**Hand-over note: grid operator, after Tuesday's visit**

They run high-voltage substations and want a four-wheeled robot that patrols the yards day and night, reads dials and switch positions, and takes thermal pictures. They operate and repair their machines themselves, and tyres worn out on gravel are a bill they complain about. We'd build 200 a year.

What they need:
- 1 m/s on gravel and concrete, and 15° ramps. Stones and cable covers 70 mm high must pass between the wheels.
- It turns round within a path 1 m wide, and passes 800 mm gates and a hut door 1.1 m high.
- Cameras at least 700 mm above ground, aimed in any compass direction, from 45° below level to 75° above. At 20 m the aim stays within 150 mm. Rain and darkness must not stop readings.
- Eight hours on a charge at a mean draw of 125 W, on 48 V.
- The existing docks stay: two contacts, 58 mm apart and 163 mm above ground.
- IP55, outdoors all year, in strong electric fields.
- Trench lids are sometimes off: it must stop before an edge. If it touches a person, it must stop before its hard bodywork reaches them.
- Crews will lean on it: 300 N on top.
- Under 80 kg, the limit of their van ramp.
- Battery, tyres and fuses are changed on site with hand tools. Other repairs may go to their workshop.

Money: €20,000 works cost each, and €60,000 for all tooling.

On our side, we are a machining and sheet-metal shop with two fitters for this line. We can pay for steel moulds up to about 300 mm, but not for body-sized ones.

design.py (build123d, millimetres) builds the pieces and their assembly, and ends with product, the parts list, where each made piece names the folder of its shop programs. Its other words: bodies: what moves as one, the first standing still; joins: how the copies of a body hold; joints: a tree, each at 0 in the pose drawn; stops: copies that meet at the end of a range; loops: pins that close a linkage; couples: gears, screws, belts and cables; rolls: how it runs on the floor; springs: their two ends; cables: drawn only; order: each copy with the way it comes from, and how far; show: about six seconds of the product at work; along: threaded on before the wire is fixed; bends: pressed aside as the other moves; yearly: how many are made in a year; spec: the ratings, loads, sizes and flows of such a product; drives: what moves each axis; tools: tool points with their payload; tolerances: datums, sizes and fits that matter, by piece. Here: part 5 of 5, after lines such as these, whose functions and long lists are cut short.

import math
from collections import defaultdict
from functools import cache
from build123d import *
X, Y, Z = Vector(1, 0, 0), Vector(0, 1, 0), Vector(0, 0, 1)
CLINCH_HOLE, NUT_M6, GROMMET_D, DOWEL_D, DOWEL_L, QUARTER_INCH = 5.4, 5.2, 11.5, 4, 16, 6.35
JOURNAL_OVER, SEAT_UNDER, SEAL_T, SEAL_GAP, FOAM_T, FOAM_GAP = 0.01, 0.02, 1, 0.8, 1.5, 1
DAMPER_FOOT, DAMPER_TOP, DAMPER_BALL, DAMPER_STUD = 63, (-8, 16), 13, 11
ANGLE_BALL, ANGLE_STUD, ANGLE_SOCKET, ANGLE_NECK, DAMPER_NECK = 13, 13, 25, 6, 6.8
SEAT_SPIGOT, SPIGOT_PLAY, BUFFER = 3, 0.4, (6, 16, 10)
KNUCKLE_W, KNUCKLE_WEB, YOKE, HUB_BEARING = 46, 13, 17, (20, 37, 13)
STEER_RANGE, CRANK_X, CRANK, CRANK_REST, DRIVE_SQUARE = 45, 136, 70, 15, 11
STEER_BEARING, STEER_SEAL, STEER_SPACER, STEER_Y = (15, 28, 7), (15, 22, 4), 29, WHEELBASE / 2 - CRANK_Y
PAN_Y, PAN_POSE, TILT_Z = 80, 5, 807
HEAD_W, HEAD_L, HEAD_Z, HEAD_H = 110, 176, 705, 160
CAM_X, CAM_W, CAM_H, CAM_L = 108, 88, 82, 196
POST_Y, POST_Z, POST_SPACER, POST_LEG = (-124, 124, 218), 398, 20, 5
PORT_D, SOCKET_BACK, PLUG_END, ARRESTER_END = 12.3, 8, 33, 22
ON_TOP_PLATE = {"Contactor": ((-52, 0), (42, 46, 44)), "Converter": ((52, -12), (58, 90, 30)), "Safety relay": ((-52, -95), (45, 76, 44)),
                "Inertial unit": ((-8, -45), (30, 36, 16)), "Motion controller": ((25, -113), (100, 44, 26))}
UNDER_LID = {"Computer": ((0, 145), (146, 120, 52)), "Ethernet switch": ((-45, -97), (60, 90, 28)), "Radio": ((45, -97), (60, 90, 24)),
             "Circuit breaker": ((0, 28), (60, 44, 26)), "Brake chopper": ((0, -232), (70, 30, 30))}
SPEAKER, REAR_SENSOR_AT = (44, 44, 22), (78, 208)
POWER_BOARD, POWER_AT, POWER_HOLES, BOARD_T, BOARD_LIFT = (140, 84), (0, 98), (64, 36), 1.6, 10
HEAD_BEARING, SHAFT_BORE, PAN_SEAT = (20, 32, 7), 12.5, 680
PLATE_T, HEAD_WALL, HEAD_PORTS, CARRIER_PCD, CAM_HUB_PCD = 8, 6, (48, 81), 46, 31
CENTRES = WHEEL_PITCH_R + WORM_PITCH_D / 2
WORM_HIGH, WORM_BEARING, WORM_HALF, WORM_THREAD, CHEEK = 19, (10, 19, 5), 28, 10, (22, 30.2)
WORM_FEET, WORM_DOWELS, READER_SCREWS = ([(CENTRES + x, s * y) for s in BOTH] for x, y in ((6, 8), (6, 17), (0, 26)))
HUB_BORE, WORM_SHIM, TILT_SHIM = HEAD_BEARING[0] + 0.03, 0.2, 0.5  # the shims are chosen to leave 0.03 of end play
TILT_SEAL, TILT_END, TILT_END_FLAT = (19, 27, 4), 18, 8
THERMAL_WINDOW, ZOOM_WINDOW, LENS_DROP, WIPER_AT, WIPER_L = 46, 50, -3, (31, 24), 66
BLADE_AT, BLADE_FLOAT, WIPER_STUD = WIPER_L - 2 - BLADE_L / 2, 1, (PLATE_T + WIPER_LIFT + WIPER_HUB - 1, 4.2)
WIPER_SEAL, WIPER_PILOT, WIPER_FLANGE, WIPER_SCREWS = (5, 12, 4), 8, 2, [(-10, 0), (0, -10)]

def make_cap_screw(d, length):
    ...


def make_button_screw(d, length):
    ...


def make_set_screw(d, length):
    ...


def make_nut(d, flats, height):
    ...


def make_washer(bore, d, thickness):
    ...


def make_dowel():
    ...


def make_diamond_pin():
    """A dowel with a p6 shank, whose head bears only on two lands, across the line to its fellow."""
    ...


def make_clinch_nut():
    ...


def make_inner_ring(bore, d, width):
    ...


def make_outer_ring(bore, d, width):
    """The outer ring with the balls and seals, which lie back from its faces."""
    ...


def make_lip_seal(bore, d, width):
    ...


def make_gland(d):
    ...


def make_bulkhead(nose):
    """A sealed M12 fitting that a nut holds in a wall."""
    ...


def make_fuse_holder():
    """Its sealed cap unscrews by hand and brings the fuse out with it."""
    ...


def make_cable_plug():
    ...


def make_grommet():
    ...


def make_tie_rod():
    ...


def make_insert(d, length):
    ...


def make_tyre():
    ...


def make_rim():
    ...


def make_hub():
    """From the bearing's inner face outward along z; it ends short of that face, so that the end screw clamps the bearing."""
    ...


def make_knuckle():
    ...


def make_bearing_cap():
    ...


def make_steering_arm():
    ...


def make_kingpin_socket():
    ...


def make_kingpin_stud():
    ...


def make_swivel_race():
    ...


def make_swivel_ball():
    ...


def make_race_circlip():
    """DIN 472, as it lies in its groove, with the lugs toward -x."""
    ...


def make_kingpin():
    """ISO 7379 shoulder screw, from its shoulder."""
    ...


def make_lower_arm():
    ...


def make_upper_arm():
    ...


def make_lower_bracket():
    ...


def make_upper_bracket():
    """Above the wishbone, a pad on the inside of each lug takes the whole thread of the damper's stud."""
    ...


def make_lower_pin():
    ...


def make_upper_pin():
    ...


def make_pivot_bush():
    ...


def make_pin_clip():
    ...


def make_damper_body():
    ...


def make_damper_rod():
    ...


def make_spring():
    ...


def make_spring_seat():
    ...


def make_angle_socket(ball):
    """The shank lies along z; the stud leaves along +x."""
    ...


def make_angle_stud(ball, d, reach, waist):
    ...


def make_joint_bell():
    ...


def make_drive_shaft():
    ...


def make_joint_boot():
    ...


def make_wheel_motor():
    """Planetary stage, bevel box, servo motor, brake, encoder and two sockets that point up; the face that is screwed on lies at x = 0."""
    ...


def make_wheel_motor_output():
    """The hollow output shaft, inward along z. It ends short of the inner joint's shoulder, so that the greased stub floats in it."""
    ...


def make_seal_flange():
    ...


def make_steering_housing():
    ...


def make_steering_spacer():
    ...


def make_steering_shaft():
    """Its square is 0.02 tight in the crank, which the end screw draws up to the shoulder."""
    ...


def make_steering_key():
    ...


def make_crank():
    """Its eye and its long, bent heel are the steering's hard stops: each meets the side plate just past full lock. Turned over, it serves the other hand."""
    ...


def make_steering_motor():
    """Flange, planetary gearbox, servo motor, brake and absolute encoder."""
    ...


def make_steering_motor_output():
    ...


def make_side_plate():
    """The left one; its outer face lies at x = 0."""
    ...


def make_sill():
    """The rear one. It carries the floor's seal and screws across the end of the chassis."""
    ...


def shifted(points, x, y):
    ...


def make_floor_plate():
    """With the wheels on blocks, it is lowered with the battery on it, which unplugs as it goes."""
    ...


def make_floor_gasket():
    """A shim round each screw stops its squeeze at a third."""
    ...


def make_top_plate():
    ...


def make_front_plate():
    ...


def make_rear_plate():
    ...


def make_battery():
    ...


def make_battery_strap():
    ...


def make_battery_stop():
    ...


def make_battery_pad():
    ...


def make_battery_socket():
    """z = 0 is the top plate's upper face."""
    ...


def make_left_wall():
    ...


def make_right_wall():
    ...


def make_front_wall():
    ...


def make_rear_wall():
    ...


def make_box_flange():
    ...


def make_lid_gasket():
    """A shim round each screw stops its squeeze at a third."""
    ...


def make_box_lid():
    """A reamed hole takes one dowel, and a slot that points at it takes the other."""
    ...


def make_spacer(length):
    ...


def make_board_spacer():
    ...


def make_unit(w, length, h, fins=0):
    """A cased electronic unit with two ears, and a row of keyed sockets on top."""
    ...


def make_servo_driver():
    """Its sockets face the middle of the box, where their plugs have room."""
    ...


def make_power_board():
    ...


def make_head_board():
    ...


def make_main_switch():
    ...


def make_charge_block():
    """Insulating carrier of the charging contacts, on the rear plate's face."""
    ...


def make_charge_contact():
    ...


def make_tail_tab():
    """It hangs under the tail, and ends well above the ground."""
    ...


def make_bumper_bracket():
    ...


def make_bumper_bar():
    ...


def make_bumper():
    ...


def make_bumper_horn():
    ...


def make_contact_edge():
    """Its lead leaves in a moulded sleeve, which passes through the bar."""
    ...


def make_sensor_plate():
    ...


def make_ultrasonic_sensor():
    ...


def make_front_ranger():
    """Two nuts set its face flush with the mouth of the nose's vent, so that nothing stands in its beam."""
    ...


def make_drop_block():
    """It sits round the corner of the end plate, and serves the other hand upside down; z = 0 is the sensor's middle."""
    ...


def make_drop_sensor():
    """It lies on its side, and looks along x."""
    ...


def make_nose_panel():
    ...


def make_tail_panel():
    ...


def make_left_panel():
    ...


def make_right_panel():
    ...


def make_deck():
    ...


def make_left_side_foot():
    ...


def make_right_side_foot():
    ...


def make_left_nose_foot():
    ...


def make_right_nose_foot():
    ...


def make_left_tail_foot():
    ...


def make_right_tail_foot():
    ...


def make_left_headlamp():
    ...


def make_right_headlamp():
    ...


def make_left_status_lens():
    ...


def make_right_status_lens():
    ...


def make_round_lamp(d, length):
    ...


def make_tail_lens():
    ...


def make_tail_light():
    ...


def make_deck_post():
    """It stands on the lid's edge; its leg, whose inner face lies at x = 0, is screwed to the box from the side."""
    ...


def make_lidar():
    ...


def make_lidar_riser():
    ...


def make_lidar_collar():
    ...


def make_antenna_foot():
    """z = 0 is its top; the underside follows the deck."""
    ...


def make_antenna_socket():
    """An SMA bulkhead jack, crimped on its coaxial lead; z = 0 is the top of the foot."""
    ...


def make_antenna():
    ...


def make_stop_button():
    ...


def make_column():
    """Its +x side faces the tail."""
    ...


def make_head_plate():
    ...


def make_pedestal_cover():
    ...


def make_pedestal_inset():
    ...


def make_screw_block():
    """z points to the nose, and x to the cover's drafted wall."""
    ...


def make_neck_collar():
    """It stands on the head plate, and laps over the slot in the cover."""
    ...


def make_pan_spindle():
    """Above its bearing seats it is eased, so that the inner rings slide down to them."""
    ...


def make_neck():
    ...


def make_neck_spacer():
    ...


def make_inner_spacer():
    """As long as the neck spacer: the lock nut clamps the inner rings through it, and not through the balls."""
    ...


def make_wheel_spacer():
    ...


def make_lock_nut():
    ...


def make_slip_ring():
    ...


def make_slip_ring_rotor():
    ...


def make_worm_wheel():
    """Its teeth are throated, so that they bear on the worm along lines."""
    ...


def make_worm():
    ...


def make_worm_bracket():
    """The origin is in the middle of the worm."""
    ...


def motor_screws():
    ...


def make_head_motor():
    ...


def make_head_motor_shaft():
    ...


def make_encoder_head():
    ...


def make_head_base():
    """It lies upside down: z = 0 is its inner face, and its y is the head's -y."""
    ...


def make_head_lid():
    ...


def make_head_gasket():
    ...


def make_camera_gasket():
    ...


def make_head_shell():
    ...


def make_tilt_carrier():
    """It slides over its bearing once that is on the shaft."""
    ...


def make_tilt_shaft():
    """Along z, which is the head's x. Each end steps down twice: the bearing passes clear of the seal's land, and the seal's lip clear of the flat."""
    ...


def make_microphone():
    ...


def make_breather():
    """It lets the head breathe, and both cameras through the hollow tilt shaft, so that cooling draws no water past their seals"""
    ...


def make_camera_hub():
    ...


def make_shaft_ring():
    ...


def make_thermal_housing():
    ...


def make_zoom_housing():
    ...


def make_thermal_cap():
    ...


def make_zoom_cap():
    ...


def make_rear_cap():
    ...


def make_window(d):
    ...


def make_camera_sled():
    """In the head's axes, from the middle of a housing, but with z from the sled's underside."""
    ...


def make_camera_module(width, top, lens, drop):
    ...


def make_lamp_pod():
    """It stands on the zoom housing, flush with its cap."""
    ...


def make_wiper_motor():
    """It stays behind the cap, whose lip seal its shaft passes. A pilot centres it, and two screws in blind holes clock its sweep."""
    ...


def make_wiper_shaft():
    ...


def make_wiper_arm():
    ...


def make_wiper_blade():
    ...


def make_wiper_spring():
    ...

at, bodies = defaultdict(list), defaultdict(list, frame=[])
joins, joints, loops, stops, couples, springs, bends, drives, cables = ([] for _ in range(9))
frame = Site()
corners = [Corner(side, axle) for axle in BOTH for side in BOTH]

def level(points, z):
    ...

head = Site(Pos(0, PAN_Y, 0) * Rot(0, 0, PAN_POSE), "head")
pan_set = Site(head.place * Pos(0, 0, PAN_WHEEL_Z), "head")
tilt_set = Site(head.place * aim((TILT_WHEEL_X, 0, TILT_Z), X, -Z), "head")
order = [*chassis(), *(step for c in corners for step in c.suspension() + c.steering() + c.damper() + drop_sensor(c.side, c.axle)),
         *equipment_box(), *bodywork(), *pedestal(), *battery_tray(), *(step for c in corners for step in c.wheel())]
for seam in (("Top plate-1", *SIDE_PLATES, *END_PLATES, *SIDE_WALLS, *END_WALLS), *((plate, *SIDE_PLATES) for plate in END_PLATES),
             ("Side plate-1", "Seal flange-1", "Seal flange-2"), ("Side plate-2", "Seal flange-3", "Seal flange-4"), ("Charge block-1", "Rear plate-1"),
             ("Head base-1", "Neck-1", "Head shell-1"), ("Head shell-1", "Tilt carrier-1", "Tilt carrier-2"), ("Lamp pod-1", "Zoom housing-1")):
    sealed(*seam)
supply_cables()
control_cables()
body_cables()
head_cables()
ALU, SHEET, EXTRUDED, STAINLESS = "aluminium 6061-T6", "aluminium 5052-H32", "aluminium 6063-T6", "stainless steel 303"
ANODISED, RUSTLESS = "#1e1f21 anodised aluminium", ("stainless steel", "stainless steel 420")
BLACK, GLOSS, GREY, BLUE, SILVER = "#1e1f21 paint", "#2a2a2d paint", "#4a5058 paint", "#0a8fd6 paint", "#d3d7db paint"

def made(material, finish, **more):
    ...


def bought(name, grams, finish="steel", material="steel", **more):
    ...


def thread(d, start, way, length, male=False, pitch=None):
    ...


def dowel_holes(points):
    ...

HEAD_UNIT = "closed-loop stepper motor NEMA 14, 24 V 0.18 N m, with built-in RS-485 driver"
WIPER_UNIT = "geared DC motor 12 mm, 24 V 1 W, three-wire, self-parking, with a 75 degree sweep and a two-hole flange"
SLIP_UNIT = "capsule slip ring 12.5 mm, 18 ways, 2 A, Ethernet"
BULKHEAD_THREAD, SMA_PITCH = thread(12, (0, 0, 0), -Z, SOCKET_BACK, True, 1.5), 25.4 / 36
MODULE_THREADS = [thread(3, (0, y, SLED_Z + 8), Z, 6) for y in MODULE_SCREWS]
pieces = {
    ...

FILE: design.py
    "Box vent": bought("membrane vent M12 x 1.5, IP67, 1 L/min at 7 kPa", 3, "black plastic", "PA6", threads=[BULKHEAD_THREAD]),
    "Gland nut": bought("gland lock nut M12 x 1.5", 2, "nickel", "brass", threads=[thread(12, (0, 0, 0), Z, 3, pitch=1.5)]),
    "Grommet": {"bought": "press-in nylon cable bush for an 11.5 hole", "finish": "black plastic", "material": "PA6"},
    "Clinch nut": {"bought": "CLINCH M4"},
    "Nut M3": {"bought": "ISO4032 M3"},
    "Nut M4": {"bought": "ISO4032 M4"},
    "Insert M4": {"bought": "INSERT M4x6"},
    "Insert M3": {"bought": "INSERT M3x4"},
    **{f"Spacer {n}": bought(f"hexagon spacer M4 x {n}, tapped at both ends", round(0.14 * n), BLACK, "aluminium",
                             threads=[thread(4, (0, 0, 0), Z, 10), thread(4, (0, 0, n), -Z, 10)]) for n in (20, 65, 70, 75, 105, 120)},
    "Board spacer": bought("hexagon spacer M3 x 10, male and female", 2, "brass", "brass",
                           threads=[thread(3, (0, 0, 0), -Z, 4.5, True), thread(3, (0, 0, BOARD_LIFT), -Z, 6.5)]),

    **{f"{which} panel": made("ABS", GLOSS) for which in ("Nose", "Tail", "Left", "Right")},
    "Deck": made("ABS", BLUE),
    "Deck post": made("PA12", "black plastic"),
    "Antenna foot": made("PA12", BLUE),
    "Lidar collar": made("PA12", GREY),
    "Lidar riser": made(ALU, "aluminium"),
    "Left headlamp": made("PETG", "white plastic"),
    "Right headlamp": made("PETG", "white plastic"),
    "Left status lens": made("PETG", "white plastic"),
    "Right status lens": made("PETG", "white plastic"),
    "Tail lens": made("acrylic", "#f0480f plastic"),
    "LED module": bought("LED lamp module 24 V 1 W, 10 mm", 5, "aluminium", "aluminium"),
    "Tail light": bought("potted LED lamp strip 24 V 2 W", 18, "white plastic", "PC"),
    "Lidar": bought("16-beam lidar 24 V 8 W, Ethernet", 830, "#17718f plastic", "aluminium", threads=[thread(QUARTER_INCH, (0, 0, 0), Z, 7, pitch=1.27)]),
    "Lidar screw": bought("socket head screw 1/4-20 UNC x 1/2", 5, *RUSTLESS, threads=[thread(QUARTER_INCH, (0, 0, 0), -Z, 2 * QUARTER_INCH, True, 1.27)]),
    "Antenna": bought("collinear whip antenna 200 mm with two coils, SMA, needs no ground plane", 25, "chrome", threads=[thread(QUARTER_INCH, (0, 0, 2.5), Z, 6, pitch=SMA_PITCH)]),
    "Antenna socket": bought("sealed SMA bulkhead jack", 4, "brass", "brass", threads=[thread(QUARTER_INCH, (0, 0, -1), Z, 9, True, SMA_PITCH)]),
    "Antenna nut": bought("SMA panel nut 1/4-36", 0.5, "brass", "brass", threads=[thread(QUARTER_INCH, (0, 0, 0), Z, 2, pitch=SMA_PITCH)]),

    "Column": made(EXTRUDED, ANODISED),
    "Head plate": made(ALU, "aluminium"),
    "Pedestal cover": made("ABS", GLOSS),
    "Screw block": made("PA12", "black plastic"),
    "Pedestal inset": made("ABS", "#363c44 paint"),
    "Pan spindle": made(STAINLESS, "stainless steel"),
    "Neck": made(ALU, ANODISED),
    "Neck collar": made("PA12", GLOSS),
    "Neck spacer": made(ALU, "aluminium"),
    "Inner spacer": made(ALU, "aluminium"),
    "Wheel spacer": made(ALU, "aluminium"),
    "Worm wheel": made("phosphor bronze", "bronze"),
    "Worm": made("alloy steel 42CrMo4", "steel"),
    "Worm bracket": made(ALU, "aluminium"),
    "Tilt shaft": made(STAINLESS, "stainless steel"),
    "Tilt carrier": made(ALU, "aluminium"),
    "Camera hub": made(ALU, "aluminium"),
    "Camera sled": made(ALU, "aluminium"),
    **{name: made(EXTRUDED, SILVER) for name in ("Head shell", "Thermal housing", "Zoom housing")},
    **{name: made(ALU, SILVER) for name in ("Head base", "Head lid", "Thermal cap", "Zoom cap", "Rear cap")},
    "Lamp pod": made("PA12", SILVER),
    "Wiper arm": made("PA12", BLACK),
    "Wiper spring": made("stainless steel 304", "stainless steel"),
    "Wiper blade": bought("camera wiper blade 52 mm, with a thin lip and a stiffened back", 1, "black rubber", "silicone"),
    "Head board": made("FR4", "green plastic"),
    "Head motor": bought(HEAD_UNIT, 210, BLACK, threads=[thread(3, p, -Z, 5.5) for p in motor_screws()]),
    "Head motor shaft": bought(HEAD_UNIT, 7),
    "Wiper motor": bought(WIPER_UNIT, 22),
    "Wiper seal": bought("shaft lip seal 5 x 12 x 4", 1, "black rubber", "rubber FKM"),
    "Breather": bought("screw-in membrane vent M8, IP67", 3, SILVER, "aluminium", threads=[thread(8, (0, 0, 0), -Z, PLATE_T, True)]),
    "Wiper shaft": bought(WIPER_UNIT, 1, threads=[thread(3, (0, 0, WIPER_STUD[0]), Z, WIPER_STUD[1], True)]),
    "Encoder ring": bought("magnetic encoder ring 26 x 44 x 3", 12, "dark grey plastic"),
    "Encoder head": bought("absolute magnetic encoder read head 5 V, 17 bit", 6, "green plastic", "FR4"),
    "Slip ring": bought(SLIP_UNIT, 6, "black plastic", "PC"),
    "Slip ring rotor": bought(SLIP_UNIT, 3, "black plastic", "PC"),
    "Cap screw M4x20": {"bought": "ISO4762 M4x20 12.9", "finish": "blackened steel", "material": "alloy steel 42CrMo4"},  # the tilt stop
    "Lock nut": bought("lock nut KM4, M20 x 1", 19, threads=[thread(20, (0, 0, 0), Z, 6, pitch=1)]),
    "Pan seal": bought("shaft lip seal 24 x 30 x 4", 2, "black rubber", "rubber NBR"),
    "Tilt seal": bought("shaft lip seal 19 x 27 x 4", 2, "black rubber", "rubber NBR"),
    "Microphone": bought("sealed microphone M8, 5 V", 6, BLACK, threads=[thread(8, (0, 0, 0), -Z, 12, True)]),
    "Thermal module": bought("thermal camera module 640 x 512, 24 V 3 W, Ethernet", 260, BLACK, "aluminium", threads=MODULE_THREADS),
    "Zoom module": bought("30x zoom camera module, 24 V 6 W, Ethernet", 320, BLACK, "aluminium", threads=MODULE_THREADS),
    "Germanium window": bought("coated germanium window 46 x 2", 18, "#a5d08a paint", "glass"),
    "Glass window": bought("coated glass window 50 x 2", 10, "clear", "glass"),
    "Spot lamp": bought("LED spot lamp 24 V 2 W, 16 mm", 8, "chrome", "aluminium"),
}
# Screws, nuts and ball studs go in with threadlocker, and with sealant under the head where they pass an outer wall
SCREW_KINDS = {"Cap screw": "ISO4762", "Button screw": "ISO7380", "Set screw": "ISO4026", "Black screw": "ISO7380", "Black cap screw": "ISO4762"}
for name in at:
    kind, _, size = name.rpartition(" ")
    if kind in SCREW_KINDS and name not in pieces:
        pieces[name] = {"bought": f"{SCREW_KINDS[kind]} {size}", "finish": "blackened steel" if "Black" in kind else "stainless steel", "material": "stainless steel 304"}
    elif name in pieces and "bought" not in pieces[name]:
        pieces[name]["folder"] = name.lower().replace(" ", "_")


def scene(seconds, steer=0, roll=0, **move):
    for c in corners:
        move |= {c.own("suspension"): 0, c.own("steering"): -c.axle * steer}
    return {"move": {**move, "roll": roll}, "seconds": seconds}


if __name__ == "__main__":
    assembly = Compound(children=[
        at["Floor plate"][0] * make_floor_plate(),  # Floor plate-1
        at["Floor gasket"][0] * make_floor_gasket(),  # Floor gasket-1
        *[place * make_washer(4.1, 5.5, FOAM_GAP) for place in at["Floor shim"]],  # Floor shim
        at["Battery"][0] * make_battery(),  # Battery-1
        *[place * make_battery_strap() for place in at["Battery strap"]],  # Battery strap
        *[place * make_battery_stop() for place in at["Battery stop"]],  # Battery stop
        *[place * make_battery_pad() for place in at["Battery pad"]],  # Battery pad
        at["Battery socket"][0] * make_battery_socket(),  # Battery socket-1
        *[place * make_clinch_nut() for place in at["Clinch nut"]],  # Clinch nut
        *[place * make_washer(4.5, 7, 1) for place in at["Sealing washer"]],  # Sealing washer
        *[place * make_button_screw(4, 10) for place in at["Button screw M4x10"]],  # Button screw M4x10
        *[place * make_side_plate() for place in at["Side plate"]],  # Side plate
        *[place * make_sill() for place in at["Sill"]],  # Sill
        *[place * make_wheel_motor() for place in at["Wheel motor"]],  # Wheel motor
        *[place * make_wheel_motor_output() for place in at["Wheel motor output"]],  # Wheel motor output
        *[place * make_seal_flange() for place in at["Seal flange"]],  # Seal flange
        *[place * make_lip_seal(25, 32, 4) for place in at["Drive seal"]],  # Drive seal
        *[place * make_button_screw(5, 20) for place in at["Button screw M5x20"]],  # Button screw M5x20
        *[place * make_lower_bracket() for place in at["Lower bracket"]],  # Lower bracket
        *[place * make_cap_screw(6, 16) for place in at["Cap screw M6x16"]],  # Cap screw M6x16
        *[place * make_upper_bracket() for place in at["Upper bracket"]],  # Upper bracket
        *[place * make_button_screw(4, 12) for place in at["Button screw M4x12"]],  # Button screw M4x12
        *[place * make_nut(4, 7, 3.2) for place in at["Nut M4"]],  # Nut M4
        at["Front plate"][0] * make_front_plate(),  # Front plate-1
        at["Main switch"][0] * make_main_switch(),  # Main switch-1
        *[place * make_nut(22, 26, 4) for place in at["Switch nut"]],  # Switch nut
        *[place * make_grommet() for place in at["Grommet"]],  # Grommet
        *[place * make_tail_tab() for place in at["Tail tab"]],  # Tail tab
        *[place * make_button_screw(4, 8) for place in at["Button screw M4x8"]],  # Button screw M4x8
        at["Charge block"][0] * make_charge_block(),  # Charge block-1
        *[place * make_charge_contact() for place in at["Charge contact"]],  # Charge contact
        *[place * make_washer(6.4, 17, 3) for place in at["Thick washer"]],  # Thick washer
        *[place * make_nut(6, 10, 5.2) for place in at["Nut M6"]],  # Nut M6
        at["Rear plate"][0] * make_rear_plate(),  # Rear plate-1
        at["Top plate"][0] * make_top_plate(),  # Top plate-1
        *[place * make_knuckle() for place in at["Knuckle"]],  # Knuckle
        *[place * make_outer_ring(*HUB_BEARING) for place in at["Hub bearing outer ring"]],  # Hub bearing outer ring
        *[place * make_inner_ring(*HUB_BEARING) for place in at["Hub bearing inner ring"]],  # Hub bearing inner ring
        *[place * make_hub() for place in at["Hub"]],  # Hub
        *[place * make_joint_bell() for place in at["Joint bell"]],  # Joint bell
        *[place * make_joint_boot() for place in at["Joint boot"]],  # Joint boot
        *[place * make_drive_shaft() for place in at["Drive shaft"]],  # Drive shaft
        *[place * make_bearing_cap() for place in at["Bearing cap"]],  # Bearing cap
        *[place * make_button_screw(3, 8) for place in at["Button screw M3x8"]],  # Button screw M3x8
        *[place * make_button_screw(6, 16) for place in at["Button screw M6x16"]],  # Button screw M6x16
        *[place * make_steering_arm() for place in at["Steering arm"]],  # Steering arm
        *[place * make_button_screw(5, 16) for place in at["Button screw M5x16"]],  # Button screw M5x16
        *[place * make_swivel_ball() for place in at["Swivel ball"]],  # Swivel ball
        *[place * make_lower_arm() for place in at["Lower arm"]],  # Lower arm
        *[place * make_swivel_race() for place in at["Swivel race"]],  # Swivel race
        *[place * make_pivot_bush() for place in at["Pivot bush"]],  # Pivot bush
        *[place * make_race_circlip() for place in at["Race circlip"]],  # Race circlip
        *[place * make_kingpin() for place in at["Kingpin"]],  # Kingpin
        *[place * make_kingpin_stud() for place in at["Kingpin stud"]],  # Kingpin stud
        *[place * make_upper_arm() for place in at["Upper arm"]],  # Upper arm
        *[place * make_kingpin_socket() for place in at["Kingpin socket"]],  # Kingpin socket
        *[place * make_lower_pin() for place in at["Lower pin"]],  # Lower pin
        *[place * make_pin_clip() for place in at["Pin clip"]],  # Pin clip
        *[place * make_upper_pin() for place in at["Upper pin"]],  # Upper pin
        *[place * make_steering_housing() for place in at["Steering housing"]],  # Steering housing
        *[place * make_steering_shaft() for place in at["Steering shaft"]],  # Steering shaft
        *[place * make_outer_ring(*STEER_BEARING) for place in at["Steering bearing outer ring"]],  # Steering bearing outer ring
        *[place * make_inner_ring(*STEER_BEARING) for place in at["Steering bearing inner ring"]],  # Steering bearing inner ring
        *[place * make_steering_key() for place in at["Steering key"]],  # Steering key
        *[place * make_steering_motor() for place in at["Steering motor"]],  # Steering motor
        *[place * make_steering_motor_output() for place in at["Steering motor output"]],  # Steering motor output
        *[place * make_lip_seal(*STEER_SEAL) for place in at["Steering seal"]],  # Steering seal
        *[place * make_steering_spacer() for place in at["Steering spacer"]],  # Steering spacer
        *[place * make_cap_screw(4, 16) for place in at["Cap screw M4x16"]],  # Cap screw M4x16
        *[place * make_crank() for place in at["Crank"]],  # Crank
        *[place * make_washer(5.3, 15, 1.2) for place in at["Crank washer"]],  # Crank washer
        *[place * make_button_screw(5, 12) for place in at["Button screw M5x12"]],  # Button screw M5x12
        *[place * make_tie_rod() for place in at["Tie rod"]],  # Tie rod
        *[place * make_angle_socket(ANGLE_BALL) for place in at["Angle socket"]],  # Angle socket
        *[place * make_angle_stud(ANGLE_BALL, 8, ANGLE_STUD, ANGLE_NECK) for place in at["Angle stud"]],  # Angle stud
        *[place * make_nut(8, 13, 4) for place in at["Thin nut M8"]],  # Thin nut M8
        *[place * make_angle_socket(DAMPER_BALL) for place in at["Damper socket"]],  # Damper socket
        *[place * make_angle_stud(DAMPER_BALL, 8, DAMPER_STUD, DAMPER_NECK) for place in at["Damper stud"]],  # Damper stud
        *[place * make_washer(*BUFFER) for place in at["Bump buffer"]],  # Bump buffer
        *[place * make_damper_body() for place in at["Damper body"]],  # Damper body
        *[place * make_damper_rod() for place in at["Damper rod"]],  # Damper rod
        *[place * make_spring() for place in at["Spring"]],  # Spring
        *[place * make_spring_seat() for place in at["Spring seat"]],  # Spring seat
        at["Left wall"][0] * make_left_wall(),  # Left wall-1
        *[place * make_gland(12) for place in at["Cable gland"]],  # Cable gland
        *[place * make_bulkhead(12) for place in at["Panel socket"]],  # Panel socket
        *[place * make_cable_plug() for place in at["Cable plug"]],  # Cable plug
        *[place * make_bulkhead(ARRESTER_END) for place in at["Surge arrester"]],  # Surge arrester
        *[place * make_nut(12, 15, 3) for place in at["Gland nut"]],  # Gland nut
        *[place * make_spacer(70) for place in at["Spacer 70"]],  # Spacer 70
        *[place * make_servo_driver() for place in at["Servo driver"]],  # Servo driver
        at["Right wall"][0] * make_right_wall(),  # Right wall-1
        at["Front wall"][0] * make_front_wall(),  # Front wall-1
        *[place * make_spacer(120) for place in at["Spacer 120"]],  # Spacer 120
        *[place * make_spacer(105) for place in at["Spacer 105"]],  # Spacer 105
        *[place * make_spacer(65) for place in at["Spacer 65"]],  # Spacer 65
        at["Rear wall"][0] * make_rear_wall(),  # Rear wall-1
        at["Box flange"][0] * make_box_flange(),  # Box flange-1
        *[place * make_fuse_holder() for place in at["Fuse holder"]],  # Fuse holder
        at["Box vent"][0] * make_bulkhead(6),  # Box vent-1
        *[place * make_spacer(75) for place in at["Spacer 75"]],  # Spacer 75
        *[place * make_spacer(POST_SPACER) for place in at["Spacer 20"]],  # Spacer 20
        at["Contactor"][0] * make_unit(*ON_TOP_PLATE["Contactor"][1]),  # Contactor-1
        at["Converter"][0] * make_unit(*ON_TOP_PLATE["Converter"][1], fins=5),  # Converter-1
        at["Safety relay"][0] * make_unit(*ON_TOP_PLATE["Safety relay"][1]),  # Safety relay-1

        at["Inertial unit"][0] * make_unit(*ON_TOP_PLATE["Inertial unit"][1]),  # Inertial unit-1
        at["Motion controller"][0] * make_unit(*ON_TOP_PLATE["Motion controller"][1]),  # Motion controller-1
        *[place * make_board_spacer() for place in at["Board spacer"]],  # Board spacer
        at["Power board"][0] * make_power_board(),  # Power board-1
        *[place * make_button_screw(3, 6) for place in at["Button screw M3x6"]],  # Button screw M3x6
        at["Lid gasket"][0] * make_lid_gasket(),  # Lid gasket-1
        *[place * make_washer(4.1, 8, FOAM_GAP) for place in at["Lid shim"]],  # Lid shim
        at["Box lid"][0] * make_box_lid(),  # Box lid-1
        at["Column"][0] * make_column(),  # Column-1
        at["Lidar riser"][0] * make_lidar_riser(),  # Lidar riser-1
        at["Lidar"][0] * make_lidar(),  # Lidar-1
        at["Lidar screw"][0] * make_cap_screw(QUARTER_INCH, 2 * QUARTER_INCH),  # Lidar screw-1
        *[place * make_dowel() for place in at["Dowel"]],  # Dowel
        at["Diamond pin"][0] * make_diamond_pin(),  # Diamond pin-1
        at["Computer"][0] * make_unit(*UNDER_LID["Computer"][1], fins=15),  # Computer-1
        at["Ethernet switch"][0] * make_unit(*UNDER_LID["Ethernet switch"][1]),  # Ethernet switch-1
        at["Radio"][0] * make_unit(*UNDER_LID["Radio"][1]),  # Radio-1
        at["Circuit breaker"][0] * make_unit(*UNDER_LID["Circuit breaker"][1]),  # Circuit breaker-1
        at["Brake chopper"][0] * make_unit(*UNDER_LID["Brake chopper"][1], fins=6),  # Brake chopper-1
        *[place * make_button_screw(4, 6) for place in at["Button screw M4x6"]],  # Button screw M4x6
        at["Bumper"][0] * make_bumper(),  # Bumper-1
        at["Bumper bar"][0] * make_bumper_bar(),  # Bumper bar-1
        at["Deck"][0] * make_deck(),  # Deck-1
        at["Nose panel"][0] * make_nose_panel(),  # Nose panel-1
        at["Tail panel"][0] * make_tail_panel(),  # Tail panel-1
        at["Contact edge"][0] * make_contact_edge(),  # Contact edge-1
        *[place * make_bumper_horn() for place in at["Bumper horn"]],  # Bumper horn
        at["Tail lens"][0] * make_tail_lens(),  # Tail lens-1
        at["Tail light"][0] * make_tail_light(),  # Tail light-1
        at["Right headlamp"][0] * make_right_headlamp(),  # Right headlamp-1
        at["Left headlamp"][0] * make_left_headlamp(),  # Left headlamp-1
        *[place * make_antenna_foot() for place in at["Antenna foot"]],  # Antenna foot
        *[place * make_deck_post() for place in at["Deck post"]],  # Deck post
        *[place * make_insert(4, 6) for place in at["Insert M4"]],  # Insert M4
        at["Bumper bracket"][0] * make_bumper_bracket(),  # Bumper bracket-1
        *[place * make_drop_block() for place in at["Drop block"]],  # Drop block
        *[place * make_drop_sensor() for place in at["Drop sensor"]],  # Drop sensor
        *[place * make_front_ranger() for place in at["Front ranger"]],  # Front ranger
        at["Sensor plate"][0] * make_sensor_plate(),  # Sensor plate-1
        *[place * make_ultrasonic_sensor() for place in at["Ultrasonic sensor"]],  # Ultrasonic sensor
        *[place * make_nut(18, 22, 4) for place in at["Sensor nut"]],  # Sensor nut
        at["Speaker"][0] * make_unit(*SPEAKER),  # Speaker-1
        *[place * make_antenna() for place in at["Antenna"]],  # Antenna
        *[place * make_antenna_socket() for place in at["Antenna socket"]],  # Antenna socket
        *[place * make_nut(QUARTER_INCH, 8, 2) for place in at["Antenna nut"]],  # Antenna nut
        at["Lidar collar"][0] * make_lidar_collar(),  # Lidar collar-1
        at["Stop button"][0] * make_stop_button(),  # Stop button-1
        at["Left panel"][0] * make_left_panel(),  # Left panel-1
        at["Left status lens"][0] * make_left_status_lens(),  # Left status lens-1
        at["Left side foot"][0] * make_left_side_foot(),  # Left side foot-1
        *[place * make_round_lamp(10, 14) for place in at["LED module"]],  # LED module
        *[place * make_button_screw(4, 10) for place in at["Black screw M4x10"]],  # Black screw M4x10
        at["Right panel"][0] * make_right_panel(),  # Right panel-1
        at["Right status lens"][0] * make_right_status_lens(),  # Right status lens-1
        at["Right side foot"][0] * make_right_side_foot(),  # Right side foot-1
        at["Right nose foot"][0] * make_right_nose_foot(),  # Right nose foot-1
        at["Left nose foot"][0] * make_left_nose_foot(),  # Left nose foot-1
        at["Right tail foot"][0] * make_right_tail_foot(),  # Right tail foot-1
        at["Left tail foot"][0] * make_left_tail_foot(),  # Left tail foot-1
        at["Pedestal cover"][0] * make_pedestal_cover(),  # Pedestal cover-1
        *[place * make_screw_block() for place in at["Screw block"]],  # Screw block
        *[place * make_insert(3, 4) for place in at["Insert M3"]],  # Insert M3
        at["Head plate"][0] * make_head_plate(),  # Head plate-1
        *[place * make_button_screw(4, 20) for place in at["Button screw M4x20"]],  # Button screw M4x20
        *[place * make_button_screw(3, 6) for place in at["Black screw M3x6"]],  # Black screw M3x6
        at["Pedestal inset"][0] * make_pedestal_inset(),  # Pedestal inset-1
        *[place * make_button_screw(3, 8) for place in at["Black screw M3x8"]],  # Black screw M3x8
        at["Pan spindle"][0] * make_pan_spindle(),  # Pan spindle-1
        at["Neck"][0] * make_neck(),  # Neck-1
        *[place * make_outer_ring(*HEAD_BEARING) for place in at["Head bearing outer ring"]],  # Head bearing outer ring
        *[place * make_inner_ring(*HEAD_BEARING) for place in at["Head bearing inner ring"]],  # Head bearing inner ring
        at["Slip ring"][0] * make_slip_ring(),  # Slip ring-1
        at["Slip ring rotor"][0] * make_slip_ring_rotor(),  # Slip ring rotor-1
        at["Pan seal"][0] * make_lip_seal(24, 30, 4),  # Pan seal-1
        at["Neck spacer"][0] * make_neck_spacer(),  # Neck spacer-1
        at["Inner spacer"][0] * make_inner_spacer(),  # Inner spacer-1
        at["Neck collar"][0] * make_neck_collar(),  # Neck collar-1
        at["Head base"][0] * make_head_base(),  # Head base-1
        at["Microphone"][0] * make_microphone(),  # Microphone-1
        at["Wheel spacer"][0] * make_wheel_spacer(),  # Wheel spacer-1
        *[place * make_worm_wheel() for place in at["Worm wheel"]],  # Worm wheel
        *[place * make_washer(26.06, 44, 3) for place in at["Encoder ring"]],  # Encoder ring
        *[place * make_worm_bracket() for place in at["Worm bracket"]],  # Worm bracket
        *[place * make_worm() for place in at["Worm"]],  # Worm
        *[place * make_outer_ring(*WORM_BEARING) for place in at["Worm bearing outer ring"]],  # Worm bearing outer ring
        *[place * make_inner_ring(*WORM_BEARING) for place in at["Worm bearing inner ring"]],  # Worm bearing inner ring
        *[place * make_head_motor() for place in at["Head motor"]],  # Head motor
        *[place * make_head_motor_shaft() for place in at["Head motor shaft"]],  # Head motor shaft
        *[place * make_washer(16, 21.9, WORM_SHIM) for place in at["Worm shim"]],  # Worm shim
        *[place * make_cap_screw(3, 12) for place in at["Cap screw M3x12"]],  # Cap screw M3x12
        *[place * make_set_screw(3, 4) for place in at["Set screw M3x4"]],  # Set screw M3x4
        *[place * make_encoder_head() for place in at["Encoder head"]],  # Encoder head
        *[place * make_button_screw(4, 16) for place in at["Button screw M4x16"]],  # Button screw M4x16
        at["Head board"][0] * make_head_board(),  # Head board-1
        at["Head shell"][0] * make_head_shell(),  # Head shell-1
        at["Tilt shaft"][0] * make_tilt_shaft(),  # Tilt shaft-1
        *[place * make_tilt_carrier() for place in at["Tilt carrier"]],  # Tilt carrier
        *[place * make_lip_seal(*TILT_SEAL) for place in at["Tilt seal"]],  # Tilt seal
        at["Tilt shim"][0] * make_washer(20.1, 24, TILT_SHIM),  # Tilt shim-1
        at["Cap screw M4x20"][0] * make_cap_screw(4, 20),  # Cap screw M4x20-1
        *[place * make_set_screw(4, 6) for place in at["Set screw M4x6"]],  # Set screw M4x6
        at["Lock nut"][0] * make_lock_nut(),  # Lock nut-1
        at["Head gasket"][0] * make_head_gasket(),  # Head gasket-1
        at["Head lid"][0] * make_head_lid(),  # Head lid-1
        at["Thermal housing"][0] * make_thermal_housing(),  # Thermal housing-1
        at["Thermal cap"][0] * make_thermal_cap(),  # Thermal cap-1
        *[place * make_camera_hub() for place in at["Camera hub"]],  # Camera hub
        *[place * make_shaft_ring() for place in at["Shaft ring"]],  # Shaft ring
        at["Germanium window"][0] * make_window(THERMAL_WINDOW),  # Germanium window-1
        *[place * make_set_screw(4, 10) for place in at["Set screw M4x10"]],  # Set screw M4x10
        *[place * make_camera_gasket() for place in at["Camera gasket"]],  # Camera gasket
        *[place * make_camera_sled() for place in at["Camera sled"]],  # Camera sled
        at["Thermal module"][0] * make_camera_module(46, 24, 40, 0),  # Thermal module-1
        *[place * make_rear_cap() for place in at["Rear cap"]],  # Rear cap
        *[place * make_button_screw(3, 16) for place in at["Button screw M3x16"]],  # Button screw M3x16
        *[place * make_cap_screw(4, 16) for place in at["Black cap screw M4x16"]],  # Black cap screw M4x16
        at["Zoom housing"][0] * make_zoom_housing(),  # Zoom housing-1
        at["Zoom cap"][0] * make_zoom_cap(),  # Zoom cap-1
        at["Glass window"][0] * make_window(ZOOM_WINDOW),  # Glass window-1
        at["Lamp pod"][0] * make_lamp_pod(),  # Lamp pod-1
        at["Spot lamp"][0] * make_round_lamp(16, 15),  # Spot lamp-1
        at["Wiper motor"][0] * make_wiper_motor(),  # Wiper motor-1
        at["Wiper seal"][0] * make_lip_seal(*WIPER_SEAL),  # Wiper seal-1
        at["Breather"][0] * make_breather(),  # Breather-1
        at["Wiper shaft"][0] * make_wiper_shaft(),  # Wiper shaft-1
        at["Wiper arm"][0] * make_wiper_arm(),  # Wiper arm-1
        at["Wiper blade"][0] * make_wiper_blade(),  # Wiper blade-1
        at["Wiper spring"][0] * make_wiper_spring(),  # Wiper spring-1
        at["Nut M3"][0] * make_nut(3, 5.5, 2.4),  # Nut M3-1
        at["Zoom module"][0] * make_camera_module(48, 26, 44, LENS_DROP),  # Zoom module-1
        *[place * make_rim() for place in at["Rim"]],  # Rim
        *[place * make_tyre() for place in at["Tyre"]],  # Tyre
    ])

product = {
    "name": "Substation inspection robot",
    "yearly": 200,
    "pieces": pieces,
    "bodies": bodies,
    "joins": joins,
    "joints": joints,
    "loops": loops,
    "stops": stops,
    "couples": couples,
    "springs": springs,
    "bends": bends,
    "drives": drives,
    "cables": cables,
    "order": order,
    "tolerances": {"Worm bracket": dowel_holes(level(shifted(WORM_DOWELS, -CENTRES, 0), 4 - WORM_HIGH)), "Head base": dowel_holes(level(WORM_DOWELS, PLATE_T / 2)),
                   "Head shell": dowel_holes([((HEAD_WALL - HEAD_W) / 2, y, TILT_Z - HEAD_Z - HEAD_H / 2 - v) for v, y in WORM_DOWELS])},
    "rolls": {"along": [0, -1, 0], "wheels": [[c.own("wheel"), c.tyre] for c in corners]},
    "tools": [{"on": "Zoom cap-1", "at": head.point((CAM_X, -CAM_L / 2, TILT_Z)), "payload_kg": 0}],
    "show": [scene(1.5, roll=600), scene(0.6, STEER_RANGE, 600), scene(1, -STEER_RANGE, 600), scene(0.6, 0, 600),
             scene(1.5, roll=600, pan=-90, tilt=55), scene(0.7, roll=600, wiper=75), scene(0.7, roll=600, wiper=0),
             scene(3, roll=600, pan=90, tilt=-35), scene(1.5, roll=1100, pan=0, tilt=0)],
    "spec": {"grams": 60000, "size": [599, 786, 873], "volts": 48, "watts": 125, "run_hours": 8, "ip": 55},
}
